Subject: 450 mm quadcopter frame for our own label

Hello,

We sell radio-control parts online to people who build their own quadcopters. We'd like a bare frame kit under our label, with 450 mm between opposite motors, for 10-inch propellers. The buyer adds the motors, electronics and battery. We expect to sell 50,000 kits a year.

The finished aircraft weighs up to 1,200 g, so please keep the frame under 300 g. Each motor position must take 15 N of upward thrust and lift by no more than 8 mm. People fly outdoors, from 0 to 40 °C and often off damp grass. The frame must stand level by itself, with at least 8 mm of air under its middle.

It has to take these parts:
- 22 mm class motors, on M3 screws in crossed pairs 16 and 19 mm apart
- flight controller boards up to 50 mm square, with M3 holes on a 45 or 35 mm square
- a three-cell 11.1 V pack up to 110 x 35 x 25 mm, held by a 20 mm strap and changed in the field without tools
- a camera 25 mm wide at the front, on the same kind of strap
- four speed controllers, out in the airflow

Each motor draws up to 12 A. Home-made wiring harnesses cause many of our returns, so battery power should reach the speed controllers without one. The other frequent complaint is propellers fitted the wrong way round. Builders should see at a glance which motors turn the same way.

These things crash. A customer should be able to replace what broke with one key for the frame's screws and no soldering, so that we post a spare and not a whole kit.

Kits travel by parcel, in a box measuring 250 x 180 x 70 mm inside. We'd like to pay no more than 9 dollars for a complete packed kit, to sell at about 25.

Regards,
Purchasing

## Design

## What thrust does to a 450 mm frame

Hovering at 1,200 g takes 1.2 × 9.81 / 4 = 2.9 N per motor, so the 15 N case governs. The motors stand 225 mm from the centre. If the hub grips each arm out to 61.3 mm, the bending moment there is 15 × 163.7 = 2,455 N mm.

The parcel sets the other limit. Motors 450 mm apart on the diagonal are 318 mm apart along a side, so the frame must ship in pieces.

## Two plates, with the battery between them

| Layout | At the brief's limits | Verdict |
|---|---|---|
| One-piece moulding | over 318 mm square | too big for the box, and one broken arm scraps it all |
| Arms under a single 1.6 mm plate | 2,455 N mm on a corner 31.4 mm wide gives 183 MPa in bending | too flexible, and no sheltered battery bay |
| Arms between two plates 35 mm apart | 15 × 169.5 / 35 = 73 N along each plate | chosen |

With two plates, the top one is pressed and the bottom one stretched. On each arm's line the top plate narrows to 5.4 mm of board, between the inner strap slots and beside a controller hole. Even if all 73 N passes there, it makes 73 / (5.4 × 1.6) = 8.4 MPa.

The battery fixes the gap. The arm's root pad is 5.8 mm thick, which leaves 29.2 mm for a 25 mm pack. Neighbouring arms leave about 49 mm between their posts, so a 35 mm pack slides out between them. The flight controller goes on top.

## Arms that are also motor mounts and legs

| Arm | Needed for 8 mm of lift | Verdict |
|---|---|---|
| Aluminium tube | 40 mm⁴; a 6 x 1 mm tube has 51 | light, but needs a separate clamp, motor mount and leg |
| Flat glass-epoxy arm | 30 x 3.8 mm | still needs a leg |
| Moulded glass-filled nylon | a truss about 8 mm deep | chosen: one piece does all three jobs |

The price decides this. One mould makes all four arms, 200,000 a year, and removes the extra pieces and their assembly.

The beam has two side walls and a spine, joined by diagonal ribs. The triangular openings save mass and pass the cable ties that hold a speed controller underneath. The beam is 8.4 mm deep from about 123 to 170 mm out, and deepens toward the posts. At 110 mm its section has at least about 370 mm⁴, so the stress at 15 N is 15 × 115 × 4.7 / 370 = 22 MPa.

For damp nylon I take a stiffness of 6 GPa. The outer 115 mm then bends by 15 × 115³ / (3 × 6,000 × 370) = 3.4 mm. With the root added, I estimate 5.8 mm at the motor, still to be tested.

The seat has 3.2 mm holes for both motor screw pairs and a 9.5 mm hole for the shaft. Under it, a blade reaches the ground. M3 heads on the 16 mm pair leave 5.8 mm between them, so the blade is 4.2 mm thick at its root.

Two arms are red and two white, each colour on one diagonal. Motors on a diagonal turn the same way, so the colour tells the builder which propeller to fit.

## The lower plate is the wiring

Four motors draw 48 A. A separate distribution board would add a piece and its fixings. I make the lower plate itself a two-layer circuit board, with plus on the upper copper and minus on the lower. The builder solders the battery lead to one pair of pads and each speed controller to another.

With 3 oz copper, each square of a plane has 0.16 mΩ and loses 48² × 0.00016 = 0.4 W at full current. With 1 oz it would lose three times that.

The top plate carries no current, but it comes off the same board line and needs no tool of its own.

## Holding an arm with six screws

Each arm takes four screws through the top plate and two through the bottom. A 1 mm step on the arm butts the top plate's edge over 26 mm, which places and squares the arm without dowels.

Screws cut straight into nylon would wear it at each repair, so each frame screw runs into a brass insert. There are 24 per kit, or 1.2 million a year. Moulding them in avoids a pressing operation for each.

An M2.5 x 5 screw passes 1.6 mm of plate and puts 3.4 mm of thread into a 4 mm insert. At 0.4 N m it clamps with 0.4 / (0.2 × 0.0025) = 800 N. With friction at 0.2, the two lower screws hold 320 N against the 73 N pull.

## Pieces and how they are made

| Piece | Count | Material | Process | What that asks of the shape |
|---|---|---|---|---|
| Red arm, white arm | 2 + 2 | PA6-GF30 | injection moulded over six inserts | mould opens vertically; 1° of draft on the flanks, 0.6° on the foot; thick places cored |
| Top plate | 1 | FR4 | circuit board: drilled, plated, etched, routed | flat, with round-ended slots |
| Bottom plate | 1 | FR4 | the same, then tested for shorts | rounded window corners; copper kept back from routed edges |
| Insert | 24 | brass C360 | bought | two knurled bands with a neck between, which the nylon fills |
| Frame screw | 24 | blackened steel | bought, ISO 4762 M2.5 x 5 | 2.9 mm plate holes |

## Leads, assembly and crash repair

Controller leads enter the hub between an arm's two posts, through an arch 13 mm wide and 17 mm high.

1. Push each arm's step against the top plate and run in its four screws, a quarter turn slack.
2. Solder the leads to the bottom plate while it is free.
3. Set the bottom plate on the eight posts and run in its screws.
4. Hold the steps home and tighten everything crosswise with a 2 mm key. Use a removable threadlocker that is safe for plastics.
5. Fit the motors, tie on the controllers and strap in the pack.

After a crash, the customer unbolts the motor, unplugs the controller's signal lead and draws it out of the opening in the arm's pad, cuts the controller's ties and takes out six frame screws. The arm then draws outward. Its arch is open at the bottom, so the supply leads stay soldered.

## Check against the brief

The model below still has the arm that resonates near hover, the bottom plate with bare solder pads and the frame screws of blackened steel; its release waits for a stiffer arm, for sockets on that plate and for stainless screws.

| Target | Verdict |
|---|---|
| 450 mm, 10-inch propellers | met: 318 − 254 = 64 mm between neighbouring tips |
| Frame under 300 g | to be checked with the stiffer arms and the sockets: rated at 270 g without them |
| 15 N, at most 8 mm of lift | to be tested damp at 40 °C: estimate 5.8 mm with room-temperature stiffness. Warm nylon is softer, and 8 mm is reached at 5.8 × 6 / 8 = 4.4 GPa; if it falls below that, the arm must be deeper |
| 0 to 40 °C, damp grass | to be tested; blackened steel rusts in the wet, so the frame screws must change to stainless steel |
| Stands level, 8 mm clear | met if the sockets hang no more than 4.3 mm below the bottom plate: 10.9 mm under the lower screw heads, less about 5.8 × 2.9 / 15 = 1.1 mm of sag at 1,200 g |
| Motor screws | met: both pairs |
| Controller boards | met: both hole squares, and 50 mm boards clear the screw heads |
| Pack, changed without tools | met if the controllers' solder joints stay low and the sockets leave its way free: 4.2 mm spare above it, about 7 mm each side to the posts |
| Camera 25 mm wide | met: 29.6 mm between strap slots |
| Speed controllers in the airflow | met: tied under the arms |
| 12 A per motor, no harness | harness avoided; heating at 48 A to be tested |
| Motor direction visible | met: colour by diagonal |
| Repair with one key, no soldering | met for an arm or the top plate; missed for the bottom plate, which means resoldering. That plate must come with sockets soldered on at the factory, for 48 A at the battery and 12 A at each controller, and with plugs for the builder's leads; their cost has to be worked out against the 9 dollars |
| Box 250 x 180 x 70 mm | to be checked with the sockets: four arms side by side take 216 x 163 x 51 mm, and the plates add 3.2 mm, which leaves 15.8 mm of height for them |
| 9 dollars | not costed; served by one arm mould, moulded-in inserts, one board line and the power board as a plate. Pieces, packing and box have to be priced before release |

Weak spots, of which I accept only the last as it stands:

- **Vibration.** I estimate that an arm with its motor twists at about 74 Hz, and the propellers hover at about 72 rev/s. A stiffer arm would cost mass. The instructions must ask for balanced propellers. But shaking at hover can crack an arm and drop the aircraft on someone, so the arm must be stiffened in twist until it resonates well above 72 Hz, and be tested damp with its motor running up to full throttle, since a climb takes the propellers past hover speed. The added mass, with that of the sockets, must stay within the 30 g left.
- **Soldering.** The battery pads join the copper without thermal gaps, for the current, so they need a 60 W iron. One of each controller's two pads is centred only 3.5 mm outside the pack's flank, so those joints must stay low. The pack's strap passes over the battery joints, which need insulating. A live joint that pierces or shorts the pack can set it on fire, so the sockets must stand out of reach of pack and strap, with every live part covered; their places have to be worked out.
- **Board angle.** A board on the 45 mm square sits turned by 45°, which the builder must enter in its set-up.

design.py (build123d, millimetres) builds the pieces and their assembly, and ends with product, the parts list, where each made piece names the folder of its shop programs. Its other words: bodies: what moves as one, the first standing still; joins: how the copies of a body hold; joints: a tree, each at 0 in the pose drawn; order: each copy with the way it comes from, and how far; carries: the load of its use; yearly: how many are made in a year; spec: the ratings, loads, sizes and flows of such a product; tools: tool points with their payload.

FILE: design.py
"""450 mm quadcopter frame, pattern: four moulded truss arms screwed between two circuit boards.

It is sold bare. Motors, propellers, controllers and battery are the buyer's, so it has no drive and no moving joint.
"""
import functools
import math

from build123d import *


# ---- Frame
WHEELBASE = 450
RED_ARMS, WHITE_ARMS = (45, 225), (135, 315)
ARM_ANGLES = sorted(RED_ARMS + WHITE_ARMS)
ARM_H = 50  # from the floor to the root pads and motor seats
PLATE_GAP, PLATE_T = 35, 1.6
PLATE_REACH = 61.3  # both plates end here along each arm
POST_Z = ARM_H - PLATE_GAP

# ---- Fixings: ISO 4762 M2.5 screws in knurled brass inserts that are moulded into the arms; x along the arm from the hub, y across it
SCREW_D, SCREW_HEAD_D, SCREW_HEAD_H, SCREW_KEY, SCREW_SOCKET, SCREW_EDGE = 2.5, 4.5, 2.5, 2, 1.3, 0.25
SCREW_L, SCREW_PITCH = 5, 0.45  # 3.4 of thread in the brass, and 0.6 to spare
SCREW_HOLE_D = 2.9  # ISO 273 medium: 0.2 of play each way takes up 0.1 in the moulding and 0.1 in the board
INSERT_D, INSERT_L = 3.8, 4  # over the knurl
KNURL_ROOT_D, KNURL_L, KNURL_TEETH = 3.4, 1.3, 18  # a straight band at each end: the nylon between its teeth takes the screw's torque
INSERT_NECK_D = 3.1  # between the bands: the nylon in it takes the screw's pull
OUTER_X, OUTER_PITCH = 55.5, 23
INNER_X, INNER_PITCH = 36, 16
POST_PITCH = 21
UPPER_FIXINGS = [(x, side * pitch / 2) for x, pitch in ((OUTER_X, OUTER_PITCH), (INNER_X, INNER_PITCH)) for side in (1, -1)]
LOWER_FIXINGS = [(OUTER_X, side * POST_PITCH / 2) for side in (1, -1)]

# ---- Arm: its origin is on the hub's axis, level with the root pad
MOTOR_X = WHEELBASE / 2
DRAFT, RIB_DRAFT, PIN_DRAFT = 1, 3.5, 0.5
PARTING_Z, BEVEL = -1.5, 31  # the mould parts at the foot of the bevel
PAST, SKIM = 1, 0.1  # cutters and blanks run this far past the faces that end them
CORNER_ANGLE = 25  # faces that meet at more than this make a corner
# outline: corners before they are rounded
ROOT_W, TAPER_X, TAPER_R = 30.6, 80, 300
WAIST_X, WAIST_W, WAIST_R = 148, 23, 430
FLARE_X, FLARE_W, FLARE_R = 184, 26.8, 170
# root pad
PAD_X, PAD_W, PAD_CORNER_R, PAD_BLEND_R = 29.5, 26.4, 6.5, 7
PAD_T = 5.8  # against sink
SHOULDER_X, SHOULDER_R = 47.5, 2
KNEE_X, KNEE_Y, KNEE_L, KNEE_W = 46.7, 10.1, 6.4, 2.7  # a pocket under each knee of the pad, against sink
OVAL_X, OVAL_L, OVAL_W, OVAL_EDGE = 45.5, 20, 14, 0.7
# the beam stands a step above the pad, and falls to the seat; the step butts the top plate's edge, which places and squares the arm
DECK_H, DECK_X, DECK_FALL_X, DECK_FALL_R = 1, PLATE_REACH, 175, 300
STEP_LEAD_IN = 0.4
# underside, from the posts to the seat
POST_X, POST_L, POST_LEAN, POST_EDGE_R = 51.3, 8.4, 2, 0.8
POST_RING_D, POST_RING_H = 5.5, 0.3  # each post ends in a raised ring round its insert
POST_END_Z = POST_RING_H - PLATE_GAP
BRACKET_X, BRACKET_Z, BRACKET_R = 61.5, -12.5, 17
SWEEP_X, SWEEP_R, BEAM_Z, KEEL_R = 110, 250, -7.4, 2.5
BOW_X, BOW_R, BOW_SLOPE, BOW_END_Z = 204, 15, 18, -4.3
ARCH_W, ARCH_Z, ARCH_R, WEB_X = 13, -18, 5.5, 57.2  # the web between the posts
BRACKET_T, TRUSS_Z = 3.7, -8.1
WELL_X, WELL_END_X, WELL_Z, WELL_R = 59.9, 72, -2.5, 1  # coring under the deck
PIN_D, PIN_DEPTHS, POST_PIN_DEPTH = 2, {INNER_X: 4.5, OUTER_X: 16}, 16  # pins carry the inserts by their threads' crests, and core the nylon behind them
# truss
TRUSS_X, NODE_X, NODE_PITCH, NODE_COUNT = 74.5, 83.5, 24, 6
NODES = [NODE_X + k * NODE_PITCH for k in range(NODE_COUNT)]
WALL_T, SPINE_T, RIB_T, WINDOW_R = 2.7, 1.7, 1.4, 0.7
LIP_T, LIP_Z, LIP_SLOPE = 2.2, -1, 22  # the side walls thicken inward toward the bottom
FLOOR_X, FLOOR_Z, FLOOR_RISE_X, FLOOR_END_X = 201.5, -4.6, 203, 211  # the last two windows are floored toward the seat
# motor seat
SEAT_D, SEAT_T, SEAT_EDGE_R, SEAT_X = 40.6, 4.5, 0.8, 198.5
RIM_D, DISH_D, DISH_DEPTH = 38, 35, 2
MOTOR_PITCHES, MOTOR_HOLE_D = {45: 19, 135: 16}, 3.2  # base of a 22xx outrunner: M3 pairs, 19 and 16 apart
SHAFT_HOLE_D, COLLAR_D, BOSS_D, SPOKE_T = 9.5, 12.5, 6.4, 1.6
SHAFT_RELIEF = 1  # in the foot, for the motor's shaft and circlip
VENT_D, VENT_PITCH = 8.4, 25
# foot
FOOT_ROOT_X, FOOT_ROOT_L, FOOT_TIP_X, FOOT_TIP_L = 203, 40, 205.5, 14
FOOT_T, FOOT_DRAFT, FOOT_HEEL_R, FOOT_TOE_R, FOOT_EDGE_R = 4.2, 0.6, 2.5, 1.2, 0.7
FOOT_ROOT_R = 0.6  # clear of the motor screws' heads
# on one flank at the waist
STUB_X, STUB_L, STUB_H, STUB_PROUD = 139, 4.5, 1.2, 0.6
# ejector marks on the underside, with their pads on the spine
EJECTOR_D, EJECTOR_DEPTH, EJECTOR_PAD_D, EJECTOR_PAD_Z = 3.2, 0.2, 4.6, -4
SPINE_EJECTORS = [node + 3 for node in NODES[:-1]]
PAD_EJECTORS, SEAT_EJECTORS = ((33, 5.5), (33, -5.5), (32.4, 0)), ((-8.5, 11), (-8.5, -11), (13, 9), (13, -9))

# ---- Top plate
TOP_WAIST, TOP_CORNER_W, TOP_CORNER_R = 47.7, 31.4, 4
CENTRE_HOLE_D = 28.5
STRAP_SLOT_L, STRAP_SLOTS = 28.5, ((22.5, 9.5), (39, 5.5))  # distance from the centre, width
CORNER_SLOT_X, CORNER_SLOT_L, CORNER_SLOT_W = 45.5, 21.5, 11
CONTROLLER_HOLE_D, CONTROLLER_SQUARES = 4, {45: 45, 0: 35}  # turn and side of the flight controller patterns, 45 and 35 square

# ---- Bottom plate
TAB_Y, TAB_W, TAB_CHAMFER, TAB_CORNER_R, TAB_ROOT_R = 90, 56.5, 4.7, 1.5, 8
BATTERY_SIDE_X, BATTERY_SIDE_R = -60, 23
PLAIN_SIDE_X, PLAIN_SIDE_R = 58, 6
TAB_SLOT_Y, TAB_SLOT_PITCH, TAB_SLOT_L, TAB_SLOT_W = 69.7, 34, 30, 4.4
PORT_L, PORT_W, PORT_R, TAB_PORT_Y = 32.5, 12, 2, 45.7
BATTERY_PORT_X, PLAIN_PORT_X = -46, 41.5
MID_SLOT_L, SIDE_SLOT_L, MID_SLOT_W, MID_SLOT_PITCH = 39, 28.5, 3.6, 9.2
LEAD_PORT_X, LEAD_PORT_L, LEAD_PORT_W, LEAD_PORT_R = 49.5, 13.3, 10.6, 1.5

# ---- Copper of both plates
BORDER_W, TOP_RING_D, BOTTOM_RING_D = 1.6, 5.6, 6.2
BORDER_INSET = 0.55  # the gold borders keep clear of the router
ESC_PAD, ESC_PAD_X, ESC_PAD_PITCH = 6, 37.4, 15.4
BATTERY_PAD, BATTERY_PAD_X, BATTERY_PAD_PITCH = 7, -35.9, 15  # for the full current

# ---- Ratings
FRAME_H, FRAME_GRAMS = 55, 270
TAKE_OFF_GRAMS, THRUST_N = 1200, 15  # of the finished aircraft, and on one motor seat
BATTERY_VOLTS, MOTOR_AMPS = 11.1, 12  # three lithium cells; a 2212 motor with a 10 x 4.5 propeller at full throttle


def slope(angle):
    return math.tan(math.radians(angle))


def turned(points, angles=ARM_ANGLES):
    """Points (x, y) turned about the origin by each angle: the places of an arm's points on the plates."""
    return [tuple(Vector(*p).rotate(Axis.Z, a))[:2] for a in angles for p in points]


def upward(face):
    return face if face.normal_at().Z > 0 else -face


def disc(x, y, d):
    return Face(Wire.make_circle(d / 2)).translate((x, y, 0))


def rounded(corners):
    """A face from corners (x, y, radius); radius 0 leaves the corner sharp."""
    with BuildSketch(mode=Mode.PRIVATE) as sketch:
        with BuildLine():
            Polyline(*[c[:2] for c in corners], close=True)
        make_face()
        for x, y, radius in corners:
            if radius:
                fillet(sketch.vertices().sort_by_distance((x, y, 0))[0], radius)
    return upward(sketch.face())


def softened(face):
    """The face with the corner radius of the moulded pockets."""
    return upward(Face(face.outer_wire().offset_2d(-WINDOW_R, kind=Kind.INTERSECTION).offset_2d(WINDOW_R)))


def corners_of(solid):
    """The edges that run up and down a solid, where two faces meet at a corner."""
    def is_corner(edge):
        first, second = (face.normal_at(edge @ 0.5) for face in solid.faces() if edge in face.edges())
        return first.get_angle(second) > CORNER_ANGLE

    return solid.edges().filter_by(lambda e: e.bounding_box().size.Z > WINDOW_R).filter_by(is_corner)


def drafted(face, z, to, angle=DRAFT):
    """A plan face extruded from the level z to another, narrowing by the angle."""
    solid = Solid.extrude_taper(upward(face), (0, 0, abs(to - z)), angle)
    return (solid if to > z else solid.mirror(Plane.XY)).translate((0, 0, z))


def across(corners):
    """A side profile of corners (x, z, radius), extruded right across the arm."""
    return Solid.extrude(Plane.XZ.offset(-SEAT_D) * rounded(corners), (0, -2 * SEAT_D, 0))


@functools.cache
def arm_plan(pad=True):
    """The arm's outline at the parting; without the pad, the beam runs straight on toward the hub."""
    dx, dy = MOTOR_X - FLARE_X, FLARE_W / 2
    flare = math.asin(SEAT_D / 2 / math.hypot(dx, dy)) - math.atan2(dy, dx)
    touch_x, touch_y = MOTOR_X - SEAT_D / 2 * math.sin(flare), SEAT_D / 2 * math.cos(flare)
    shoulder = SHOULDER_X + (ROOT_W - PAD_W) / 2
    root = [(PAD_X, PAD_W / 2, PAD_CORNER_R), (SHOULDER_X, PAD_W / 2, SHOULDER_R), (shoulder, ROOT_W / 2, SHOULDER_R)] if pad else [(0, ROOT_W / 2, 0)]
    half = [*root, (TAPER_X, ROOT_W / 2, TAPER_R), (WAIST_X, WAIST_W / 2, WAIST_R), (FLARE_X, FLARE_W / 2, FLARE_R), (touch_x, touch_y, 0)]
    with BuildSketch(mode=Mode.PRIVATE) as plan:
        add(rounded([(x, -y, r) for x, y, r in half] + half[::-1]))
        with BuildLine():
            ThreePointArc((touch_x, -touch_y), (MOTOR_X + SEAT_D / 2, 0), (touch_x, touch_y))
            Line((touch_x, touch_y), (touch_x, -touch_y))
        make_face()
    return upward(plan.face())


def inside(wall, from_x):
    """The plan of the beam within a wall of that thickness, from an x on."""
    with BuildSketch(mode=Mode.PRIVATE) as plan:
        add(arm_plan(pad=False))
        offset(amount=-wall, kind=Kind.INTERSECTION)
        split(bisect_by=Plane.YZ.offset(from_x))
    return upward(plan.face())


def truss_windows():
    """The openings between side walls, spine, diagonal ribs and the seat's rim, at the top of the beam."""
    room, zigzag = inside(WALL_T, PAD_X), []
    for node in NODES:
        x = max(node - NODE_PITCH / 2, TRUSS_X)
        zigzag += [(x, max(v.Y for v in room.intersect(Edge.make_line((x, 0), (x, SEAT_D))).vertices())), (node, 0)]
    with BuildSketch(mode=Mode.PRIVATE) as windows:
        add(inside(WALL_T, TRUSS_X))
        with Locations((MOTOR_X, 0)):
            Circle(RIM_D / 2, mode=Mode.SUBTRACT)
        Rectangle(2 * MOTOR_X, SPINE_T, mode=Mode.SUBTRACT)
        for (x0, y0), (x1, y1) in zip(zigzag, zigzag[1:]):
            for side in (1, -1):
                with Locations(((x0 + x1) / 2, side * (y0 + y1) / 2)):
                    SlotCenterToCenter(math.hypot(x1 - x0, y1 - y0), RIB_T, side * math.degrees(math.atan2(y1 - y0, x1 - x0)), mode=Mode.SUBTRACT)
    return windows.faces()


def motor_holes():
    return [(MOTOR_X + x, y) for angle, pitch in MOTOR_PITCHES.items() for x, y in turned([(pitch / 2, 0)], (angle, angle + 180))]


def seat_pockets():
    """The four pockets of the motor seat, between its rim, collar, bosses and spokes."""
    with BuildSketch(mode=Mode.PRIVATE) as pockets:
        with Locations((MOTOR_X, 0)):
            Circle(DISH_D / 2)
            Circle(COLLAR_D / 2, mode=Mode.SUBTRACT)
            for angle in MOTOR_PITCHES:
                Rectangle(SEAT_D, SPOKE_T, angle, mode=Mode.SUBTRACT)
        with Locations(*motor_holes()):
            Circle(BOSS_D / 2, mode=Mode.SUBTRACT)
    return [softened(face) for face in pockets.faces()]


def post_corners(hull, where):
    """The sharp upright edges that rise from the posts' ends, chosen by their middles."""
    rising = hull.edges().filter_by(lambda e: e.length > POST_L and min(v.Z for v in e.vertices()) < POST_END_Z + SKIM < e.center().Z)
    return rising.filter_by(lambda e: where(e.center()))


def beam():
    """Pad, posts, brackets and beam below the parting, with the lower edges rounded."""
    post_top_x = POST_X - (PLATE_GAP - PAD_T) * slope(POST_LEAN)
    end_x = BOW_X + (BOW_END_Z - BEAM_Z) / slope(BOW_SLOPE)
    underside = [(0, -PAD_T, 0), (post_top_x, -PAD_T, PAD_BLEND_R), (POST_X, POST_END_Z, 0), (POST_X + POST_L, POST_END_Z, 0),
                 (BRACKET_X, BRACKET_Z, BRACKET_R), (SWEEP_X, BEAM_Z, SWEEP_R), (BOW_X, BEAM_Z, BOW_R), (end_x, BOW_END_Z, 0)]
    with BuildPart(mode=Mode.PRIVATE) as hull:
        add(drafted(arm_plan(), PARTING_Z, -PLATE_GAP - PAST))
        add(across([(0, 0, 0), *underside, (end_x, 0, 0)]), mode=Mode.INTERSECT)
        flanks = hull.edges().filter_by(lambda e: abs(e.center().Y) > WAIST_W / 4 and e.center().X > POST_X + POST_L)
        fillet(flanks.filter_by_position(Axis.Z, -PLATE_GAP, BOW_END_Z), KEEL_R)
        fillet(post_corners(hull, lambda p: p.X < POST_X), POST_EDGE_R)
        add(arch(), mode=Mode.SUBTRACT)
        fillet(post_corners(hull, lambda p: p.X < POST_X and abs(p.Y) < ARCH_W / 2), POST_EDGE_R)
    return hull.part


def seat():
    """The motor seat below the parting."""
    with BuildPart(mode=Mode.PRIVATE) as plate:
        add(drafted(arm_plan(), PARTING_Z, -SEAT_T))
        fillet(plate.faces().sort_by(Axis.Z)[0].edges(), SEAT_EDGE_R)
        split(bisect_by=Plane.YZ.offset(SEAT_X))
    return plate.part


def deck():
    """All above the parting: the bevelled top of pad, beam and seat."""
    land = DECK_H - STEP_LEAD_IN
    step = [(DECK_X + STEP_LEAD_IN, DECK_H, 0), (DECK_X + land * slope(DRAFT), land, 0), (DECK_X, 0, 0)]
    top = [(WHEELBASE, 0, 0), (NODES[-1], 0, 0), (DECK_FALL_X, DECK_H, DECK_FALL_R), *step, (0, 0, 0)]
    with BuildPart(mode=Mode.PRIVATE) as cap:
        add(drafted(arm_plan(), PARTING_Z, DECK_H + SKIM, BEVEL))
        add(across([(0, -PAD_T, 0), (WHEELBASE, -PAD_T, 0), *top]), mode=Mode.INTERSECT)
    return cap.part


def foot():
    """The landing blade under the seat."""
    root_z = PAST - SEAT_T
    with BuildPart(mode=Mode.PRIVATE) as blade:
        add(drafted(Face.make_rect(2 * SEAT_D, FOOT_T).translate((MOTOR_X, 0, 0)), root_z, -ARM_H - PAST, FOOT_DRAFT))
        add(across([(FOOT_ROOT_X, root_z, 0), (FOOT_TIP_X, -ARM_H, FOOT_HEEL_R), (FOOT_TIP_X + FOOT_TIP_L, -ARM_H, FOOT_TOE_R),
                    (FOOT_ROOT_X + FOOT_ROOT_L, root_z, 0)]), mode=Mode.INTERSECT)
        fillet(blade.edges().filter_by(lambda e: abs(e.center().Y) > FOOT_T / 4 and e.center().Z < -SEAT_T), FOOT_EDGE_R)
    return blade.part


def well():
    """The room between the brackets, and the well under the deck."""
    bulkhead = WELL_END_X + (WELL_Z - TRUSS_Z) * slope(RIB_DRAFT)
    with BuildPart(mode=Mode.PRIVATE) as room:
        add(drafted(inside(BRACKET_T, WELL_X), -PLATE_GAP - PAST, WELL_Z + PAST))
        add(across([(0, -ARM_H, 0), (WAIST_X, -ARM_H, 0), (WAIST_X, TRUSS_Z, 0), (bulkhead, TRUSS_Z, 0), (WELL_END_X, WELL_Z, WELL_R), (0, WELL_Z, 0)]), mode=Mode.INTERSECT)
    return room.part


def arch():
    """The passage for the leads between the posts, and the recess that thins its web from the hub's side."""
    bottom = -PLATE_GAP - PAST
    crown = ARCH_W / 2 - (ARCH_Z - bottom) * slope(DRAFT)
    profile = rounded([(-ARCH_W / 2, bottom, 0), (ARCH_W / 2, bottom, 0), (crown, ARCH_Z, ARCH_R), (-crown, ARCH_Z, ARCH_R)])
    recess = rounded([(OVAL_X, -ARCH_W / 2, 0), (WEB_X, -ARCH_W / 2, 0), (WEB_X, ARCH_W / 2, 0), (OVAL_X, ARCH_W / 2, 0)])
    with BuildPart(mode=Mode.PRIVATE) as passage:
        extrude(Plane.YZ.offset(OVAL_X) * profile, DECK_X - OVAL_X, dir=(1, 0, 0))
        add(drafted(recess, bottom, -PAD_T / 2))
    return passage.part


def knee_pockets():
    with BuildSketch(mode=Mode.PRIVATE) as pockets:
        with Locations((KNEE_X, KNEE_Y), (KNEE_X, -KNEE_Y)):
            SlotOverall(KNEE_L, KNEE_W)
    return [drafted(face, -PAD_T - PAD_BLEND_R, WELL_Z) for face in pockets.faces()]


def gate_stub():
    """The stub on the flank, standing on the parting."""
    flank = max(v.Y for v in arm_plan().intersect(Edge.make_line((STUB_X, 0), (STUB_X, SEAT_D))).vertices())
    return drafted(Face.make_rect(STUB_L, 4 * STUB_PROUD).translate((STUB_X, STUB_PROUD - flank, 0)), PARTING_Z, PARTING_Z + STUB_H, RIB_DRAFT)


def insert_places():
    """Where the arm's upper and lower inserts lie, each flush with the face that its plate bears on."""
    return [Location((x, y, 0)) for x, y in UPPER_FIXINGS], [Location((x, y, -PLATE_GAP), (180, 0, 0)) for x, y in LOWER_FIXINGS]


@functools.cache
def insert_form():
    """The outside of an insert, which the nylon fills out: two knurled bands and the neck between them."""
    pitch = 360 / KNURL_TEETH
    with BuildPart(mode=Mode.PRIVATE) as form:
        with BuildSketch(Plane.XY, Plane.XY.offset(KNURL_L - INSERT_L)):
            Polygon(*[p for k in range(KNURL_TEETH) for p in (*turned([(INSERT_D / 2, 0)], [k * pitch]), *turned([(KNURL_ROOT_D / 2, 0)], [(k + 0.5) * pitch]))], align=None)
        extrude(amount=-KNURL_L)
        with BuildSketch():
            Circle(INSERT_NECK_D / 2)
        extrude(amount=-INSERT_L)
    return form.part


def insert_pin(x, y, z, way, depth):
    """The pin that carries an insert, and cores the nylon behind it; way is +1 upward or -1 downward."""
    r = PIN_D / 2
    outline = [(0, -PAST), (r, -PAST), (r, INSERT_L), (r - (depth - INSERT_L) * slope(PIN_DRAFT), depth), (0, depth)]
    with BuildPart(mode=Mode.PRIVATE) as pin:
        with BuildSketch(Plane.XZ):
            add(rounded([(u, way * v, 0) for u, v in outline]))
        revolve(axis=Axis.Z)
    return pin.part.translate((x, y, z))


def truss_openings():
    """The windows, less the lips of the side walls, the floor at the seat and the ejector pads; their corners are round all the way down."""
    top, bottom, lip = DECK_H + SKIM, TRUSS_Z - PAST, inside(LIP_T, DECK_X)
    floor = [(FLOOR_END_X, -DISH_DEPTH, 0), (FLOOR_RISE_X, FLOOR_Z, 0), (FLOOR_X, FLOOR_Z, 0), (FLOOR_X - PAST / 2, bottom - PAST, 0)]
    with BuildPart(mode=Mode.PRIVATE) as room:
        add(drafted(lip, LIP_Z, bottom, LIP_SLOPE))
        extrude(lip.translate((0, 0, LIP_Z)), top + PAST - LIP_Z)
    with BuildPart(mode=Mode.PRIVATE) as windows:
        add([drafted(face, top, bottom, RIB_DRAFT) for face in truss_windows()])
        add(room.part, mode=Mode.INTERSECT)
    with BuildPart(mode=Mode.PRIVATE) as truss:
        add([window.fillet(WINDOW_R, corners_of(window)) for window in windows.solids()])
        add(across([*floor, (MOTOR_X, bottom - PAST, 0), (MOTOR_X, -DISH_DEPTH, 0)]), mode=Mode.SUBTRACT)
        add([drafted(disc(x, 0, EJECTOR_PAD_D), bottom - PAST, EJECTOR_PAD_Z, RIB_DRAFT) for x in SPINE_EJECTORS], mode=Mode.SUBTRACT)
    return truss.solids()


def oval():
    """The opening in the root pad, with its upper edge broken."""
    bottom = ARCH_Z + PAST
    with BuildPart(mode=Mode.PRIVATE) as opening:
        for z, grow in ((PAST, OVAL_EDGE), (0, OVAL_EDGE), (-OVAL_EDGE, 0), (bottom, bottom * slope(DRAFT))):
            with BuildSketch(Plane.XY.offset(z)), Locations((OVAL_X, 0)):
                Ellipse(OVAL_L / 2 + grow, OVAL_W / 2 + grow)
        loft(ruled=True)
    return opening.solids()


def seat_openings():
    """The seat's pockets, vents, screw holes and shaft hole."""
    top, bottom = SKIM, -SEAT_T - PAST
    with BuildPart(mode=Mode.PRIVATE) as dish:
        add([drafted(face, top, -DISH_DEPTH, RIB_DRAFT) for face in seat_pockets()])
        add([drafted(disc(MOTOR_X, side * VENT_PITCH / 2, VENT_D), PAST - DISH_DEPTH, bottom) for side in (1, -1)])
        add([drafted(disc(x, y, MOTOR_HOLE_D + 2 * SEAT_T * slope(PIN_DRAFT)), top, bottom, PIN_DRAFT) for x, y in motor_holes()])
        add(drafted(disc(MOTOR_X, 0, SHAFT_HOLE_D), top, -SEAT_T - SHAFT_RELIEF))
    return dish.solids()


@functools.cache
def arm_body():
    """The arm's outer form, with all that the lower half of the mould shapes."""
    marks = [(x, y, -PAD_T) for x, y in PAD_EJECTORS] + [(MOTOR_X + x, y, -SEAT_T) for x, y in SEAT_EJECTORS]
    marks += [(x, 0, TRUSS_Z if x < SWEEP_X else BEAM_Z) for x in SPINE_EJECTORS]
    with BuildPart(mode=Mode.PRIVATE) as body:
        add(beam())
        add(seat())
        add(deck())
        add(well(), mode=Mode.SUBTRACT)
        add(knee_pockets(), mode=Mode.SUBTRACT)
        add(foot())
        fillet(body.edges(Select.NEW), FOOT_ROOT_R)
        add(gate_stub())
        add([drafted(disc(x, y, POST_RING_D), POST_END_Z + SKIM, -PLATE_GAP, RIB_DRAFT) for x, y in LOWER_FIXINGS])
        add([insert_pin(x, y, -PLATE_GAP, 1, POST_PIN_DEPTH) for x, y in LOWER_FIXINGS], mode=Mode.SUBTRACT)
        add([drafted(disc(x, y, EJECTOR_D), z - PAST, z + EJECTOR_DEPTH) for x, y, z in marks], mode=Mode.SUBTRACT)
    return body.part


@functools.cache
def arm_openings():
    """All that the upper half of the mould sinks into the arm."""
    return [*truss_openings(), *oval(), *seat_openings(), *(insert_pin(x, y, 0, -1, PIN_DEPTHS[x]) for x, y in UPPER_FIXINGS)]


@functools.cache
def make_arm():
    with BuildPart() as arm:
        add(arm_body())
        add(arm_openings(), mode=Mode.SUBTRACT)
        upper_places, lower_places = insert_places()
        with Locations(*upper_places, *lower_places):
            add(insert_form(), mode=Mode.SUBTRACT)
    return arm.part


def top_outline():
    """Four hollow sides and four cut corners."""
    right, left = (PLATE_REACH, -TOP_CORNER_W / 2), (PLATE_REACH, TOP_CORNER_W / 2)
    with BuildSketch(mode=Mode.PRIVATE) as outline:
        with BuildLine():
            for angle in ARM_ANGLES:
                Line(*turned([right, left], [angle]))
                ThreePointArc(*turned([left], [angle]), *turned([(TOP_WAIST, 0)], [angle + 45]), *turned([right], [angle + 90]))
        make_face()
        fillet(outline.vertices(), TOP_CORNER_R)
    return outline.face()


def top_slots():
    """Two strap slots at each side, and one slot over the oval of each arm."""
    with BuildSketch(mode=Mode.PRIVATE) as slots:
        for distance, width in STRAP_SLOTS:
            with PolarLocations(distance, 4):
                SlotOverall(STRAP_SLOT_L, width, 90)
        with PolarLocations(CORNER_SLOT_X, 4, ARM_ANGLES[0]):
            SlotOverall(CORNER_SLOT_L, CORNER_SLOT_W)
    return slots.faces()


def controller_holes():
    return [p for turn, side in CONTROLLER_SQUARES.items() for p in turned([(side / math.sqrt(2), 0)], [a + turn for a in ARM_ANGLES])]


def make_top_plate():
    with BuildPart() as plate:
        with BuildSketch():
            add(top_outline())
            add(top_slots(), mode=Mode.SUBTRACT)
        extrude(amount=PLATE_T)
        Hole(CENTRE_HOLE_D / 2)
        with Locations(*controller_holes()):
            Hole(CONTROLLER_HOLE_D / 2)
        with Locations(*turned(UPPER_FIXINGS)):
            Hole(SCREW_HOLE_D / 2)
    return plate.part


def bottom_outline():
    """An octagon with two tabs; the battery's side has the large corners."""
    diagonal, tab = PLATE_REACH * math.sqrt(2), TAB_W / 2
    tab_side = [(tab, diagonal - tab, TAB_ROOT_R), (tab, TAB_Y - TAB_CHAMFER, TAB_CORNER_R), (tab - TAB_CHAMFER, TAB_Y, TAB_CORNER_R)]
    half = [(PLAIN_SIDE_X, diagonal - PLAIN_SIDE_X, PLAIN_SIDE_R), *tab_side,
            *[(-x, y, r) for x, y, r in tab_side[::-1]], (BATTERY_SIDE_X, diagonal + BATTERY_SIDE_X, BATTERY_SIDE_R)]
    return rounded(half + [(x, -y, r) for x, y, r in half[::-1]])


def bottom_openings():
    """Strap slots and windows, and a port for the leads at each arm."""
    with BuildSketch(mode=Mode.PRIVATE) as openings:
        with GridLocations(TAB_SLOT_PITCH, 2 * TAB_SLOT_Y, 2, 2):
            SlotOverall(TAB_SLOT_L, TAB_SLOT_W, 90)
        with Locations((0, TAB_PORT_Y), (0, -TAB_PORT_Y)):
            RectangleRounded(PORT_L, PORT_W, PORT_R)
        with Locations((BATTERY_PORT_X, 0), (PLAIN_PORT_X, 0)):
            RectangleRounded(PORT_W, PORT_L, PORT_R)
        SlotOverall(MID_SLOT_L, MID_SLOT_W, 90)
        with Locations((MID_SLOT_PITCH, 0), (-MID_SLOT_PITCH, 0)):
            SlotOverall(SIDE_SLOT_L, MID_SLOT_W, 90)
        with PolarLocations(LEAD_PORT_X, 4, ARM_ANGLES[0]):
            RectangleRounded(LEAD_PORT_L, LEAD_PORT_W, LEAD_PORT_R)
    return openings.faces()


def make_bottom_plate():
    with BuildPart() as plate:
        with BuildSketch():
            add(bottom_outline())
            add(bottom_openings(), mode=Mode.SUBTRACT)
        extrude(amount=PLATE_T)
        with Locations(*turned(LOWER_FIXINGS)):
            Hole(SCREW_HOLE_D / 2)
    return plate.part


def make_insert():
    with BuildPart() as insert:
        add(insert_form())
        Hole(SCREW_D / 2)
    return insert.part


def make_screw():
    with BuildPart() as screw:
        with BuildSketch():
            Circle(SCREW_HEAD_D / 2)
        extrude(amount=SCREW_HEAD_H)
        with BuildSketch():
            Circle(SCREW_D / 2)
        extrude(amount=-SCREW_L)
        ends = screw.edges().sort_by(Axis.Z)
        chamfer([ends[0], ends[-1]], SCREW_EDGE)
        with BuildSketch(Plane.XY.offset(SCREW_HEAD_H)):
            RegularPolygon(SCREW_KEY / 2, 6, major_radius=False)
        extrude(amount=-SCREW_SOCKET, mode=Mode.SUBTRACT)
    return screw.part


if __name__ == "__main__":
    arm, insert, screw = make_arm(), make_insert(), make_screw()
    upper_places, lower_places = insert_places()
    assembly = Compound(children=[
        Location((0, 0, POST_Z - PLATE_T)) * make_bottom_plate(),  # Bottom plate-1
        Location((0, 0, ARM_H)) * make_top_plate(),  # Top plate-1
        *[Location((0, 0, ARM_H), (0, 0, a)) * arm for a in RED_ARMS],  # Red arm
        *[Location((0, 0, ARM_H), (0, 0, a)) * arm for a in WHITE_ARMS],  # White arm
        *[Location((0, 0, ARM_H), (0, 0, a)) * place * insert for a in ARM_ANGLES for place in upper_places],  # Insert
        *[Location((0, 0, ARM_H), (0, 0, a)) * place * insert for a in ARM_ANGLES for place in lower_places],  # Insert
        *[Location((x, y, ARM_H + PLATE_T)) * screw for x, y in turned(UPPER_FIXINGS)],  # Frame screw
        *[Location((x, y, POST_Z - PLATE_T), (180, 0, 0)) * screw for x, y in turned(LOWER_FIXINGS)],  # Frame screw
    ])

# The arms in the order of ARM_ANGLES, each with the numbers of its inserts and screws.
ARMS = ["Red arm-1", "White arm-1", "Red arm-2", "White arm-2"]
UPPER = [range(1 + 4 * k, 5 + 4 * k) for k in range(4)]
LOWER = [range(17 + 2 * k, 19 + 2 * k) for k in range(4)]
MOTOR_SEATS = [[x, y, ARM_H] for x, y in turned([(MOTOR_X, 0)])]
SPAN = WHEELBASE / math.sqrt(2) + SEAT_D
PAYLOAD_KG = (TAKE_OFF_GRAMS - FRAME_GRAMS) / 1000

# The one supply rail lies in the bottom plate, from the battery pads J1 to the speed controller pads J2 to J5.
# At full throttle each takes 12 A at 11.1 V: 48 A in all, or 44 A once the pack sags.
# The kit has no cell, lead, switch or fuse; the buyer solders on his own leads.
product = {
    "name": "Quadcopter frame",
    "yearly": 50000,
    "pieces": {
        "Red arm": {"folder": "arm", "material": "PA6-GF30", "finish": "#b5231f plastic"},
        "White arm": {"folder": "arm", "material": "PA6-GF30", "finish": "white plastic"},
        # both plates wear black solder mask, with immersion gold on borders, rings and pads
        "Top plate": {"folder": "top_plate", "material": "FR4", "finish": "black plastic"},
        "Bottom plate": {"folder": "bottom_plate", "material": "FR4", "finish": "black plastic"},
        "Insert": {"bought": f"knurled brass mould-in nut M{SCREW_D} x {INSERT_L} x {INSERT_D}", "material": "brass C360", "finish": "brass",
                   "threads": [{"male": False, "d": SCREW_D, "pitch": SCREW_PITCH, "from": [0, 0, 0], "to": [0, 0, -INSERT_L]}]},
        # tightened to 0.4 N m, and locked against vibration with a removable threadlocker that is safe for plastics
        "Frame screw": {"bought": f"ISO4762 M{SCREW_D}x{SCREW_L}", "finish": "blackened steel"},
    },
    "bodies": {"frame": ["Bottom plate-1", "Top plate-1", *ARMS]},
    # the inserts stand on pins in the mould, and the melt fills their knurls and necks: each holds about 2.5 N m and 1400 N
    "joins": [[name, f"Insert-{n}", "overmould"] for name, upper, lower in zip(ARMS, UPPER, LOWER) for n in (*upper, *lower)],
    "joints": [],
    # Each arm is pushed against the top plate's edge by its step, and screwed to it. These screws stay a quarter turn slack until
    # the bottom plate's are in; then all are tightened crosswise, with the steps held home.
    "order": [
        *[{"group": f"{name} with inserts", "steps": [
            {"put": [f"Insert-{n}" for n in (*upper, *lower)]},
            {"put": [name], "from": [0, 0, -1], "travel": ARM_H},
        ]} for name, upper, lower in zip(ARMS, UPPER, LOWER)],
        {"put": ["Top plate-1"]},
        *[step for name, upper in zip(ARMS, UPPER) for step in (
            {"put": [f"@{name} with inserts"], "from": [0, 0, -1], "travel": ARM_H},
            {"put": [f"Frame screw-{n}" for n in upper], "from": [0, 0, 1], "travel": 2 * SCREW_L},
        )],
        {"put": ["Bottom plate-1"], "from": [0, 0, -1], "travel": PLATE_GAP},
        {"put": [f"Frame screw-{n}" for lower in LOWER for n in lower], "from": [0, 0, -1], "travel": 2 * SCREW_L},
    ],
    # the payload is all that the buyer adds, motors too; it is taken at the middle of the bottom plate
    "tools": [{"on": "Bottom plate-1", "at": [0, 0, POST_Z], "payload_kg": PAYLOAD_KG}],
    "carries": [{"on": ["Bottom plate-1"], "newtons": round(9.81 * PAYLOAD_KG, 1)}],
    "spec": {
        "size": [SPAN, SPAN, FRAME_H],
        "grams": FRAME_GRAMS,
        "volts": BATTERY_VOLTS,
        "mates": [["Top plate-1", f"holes {side}"] for side in CONTROLLER_SQUARES.values()],
        "loads": [{"on": name, "newtons": THRUST_N, "way": [0, 0, 1], "at": at} for name, at in zip(ARMS, MOTOR_SEATS)],
    },
}
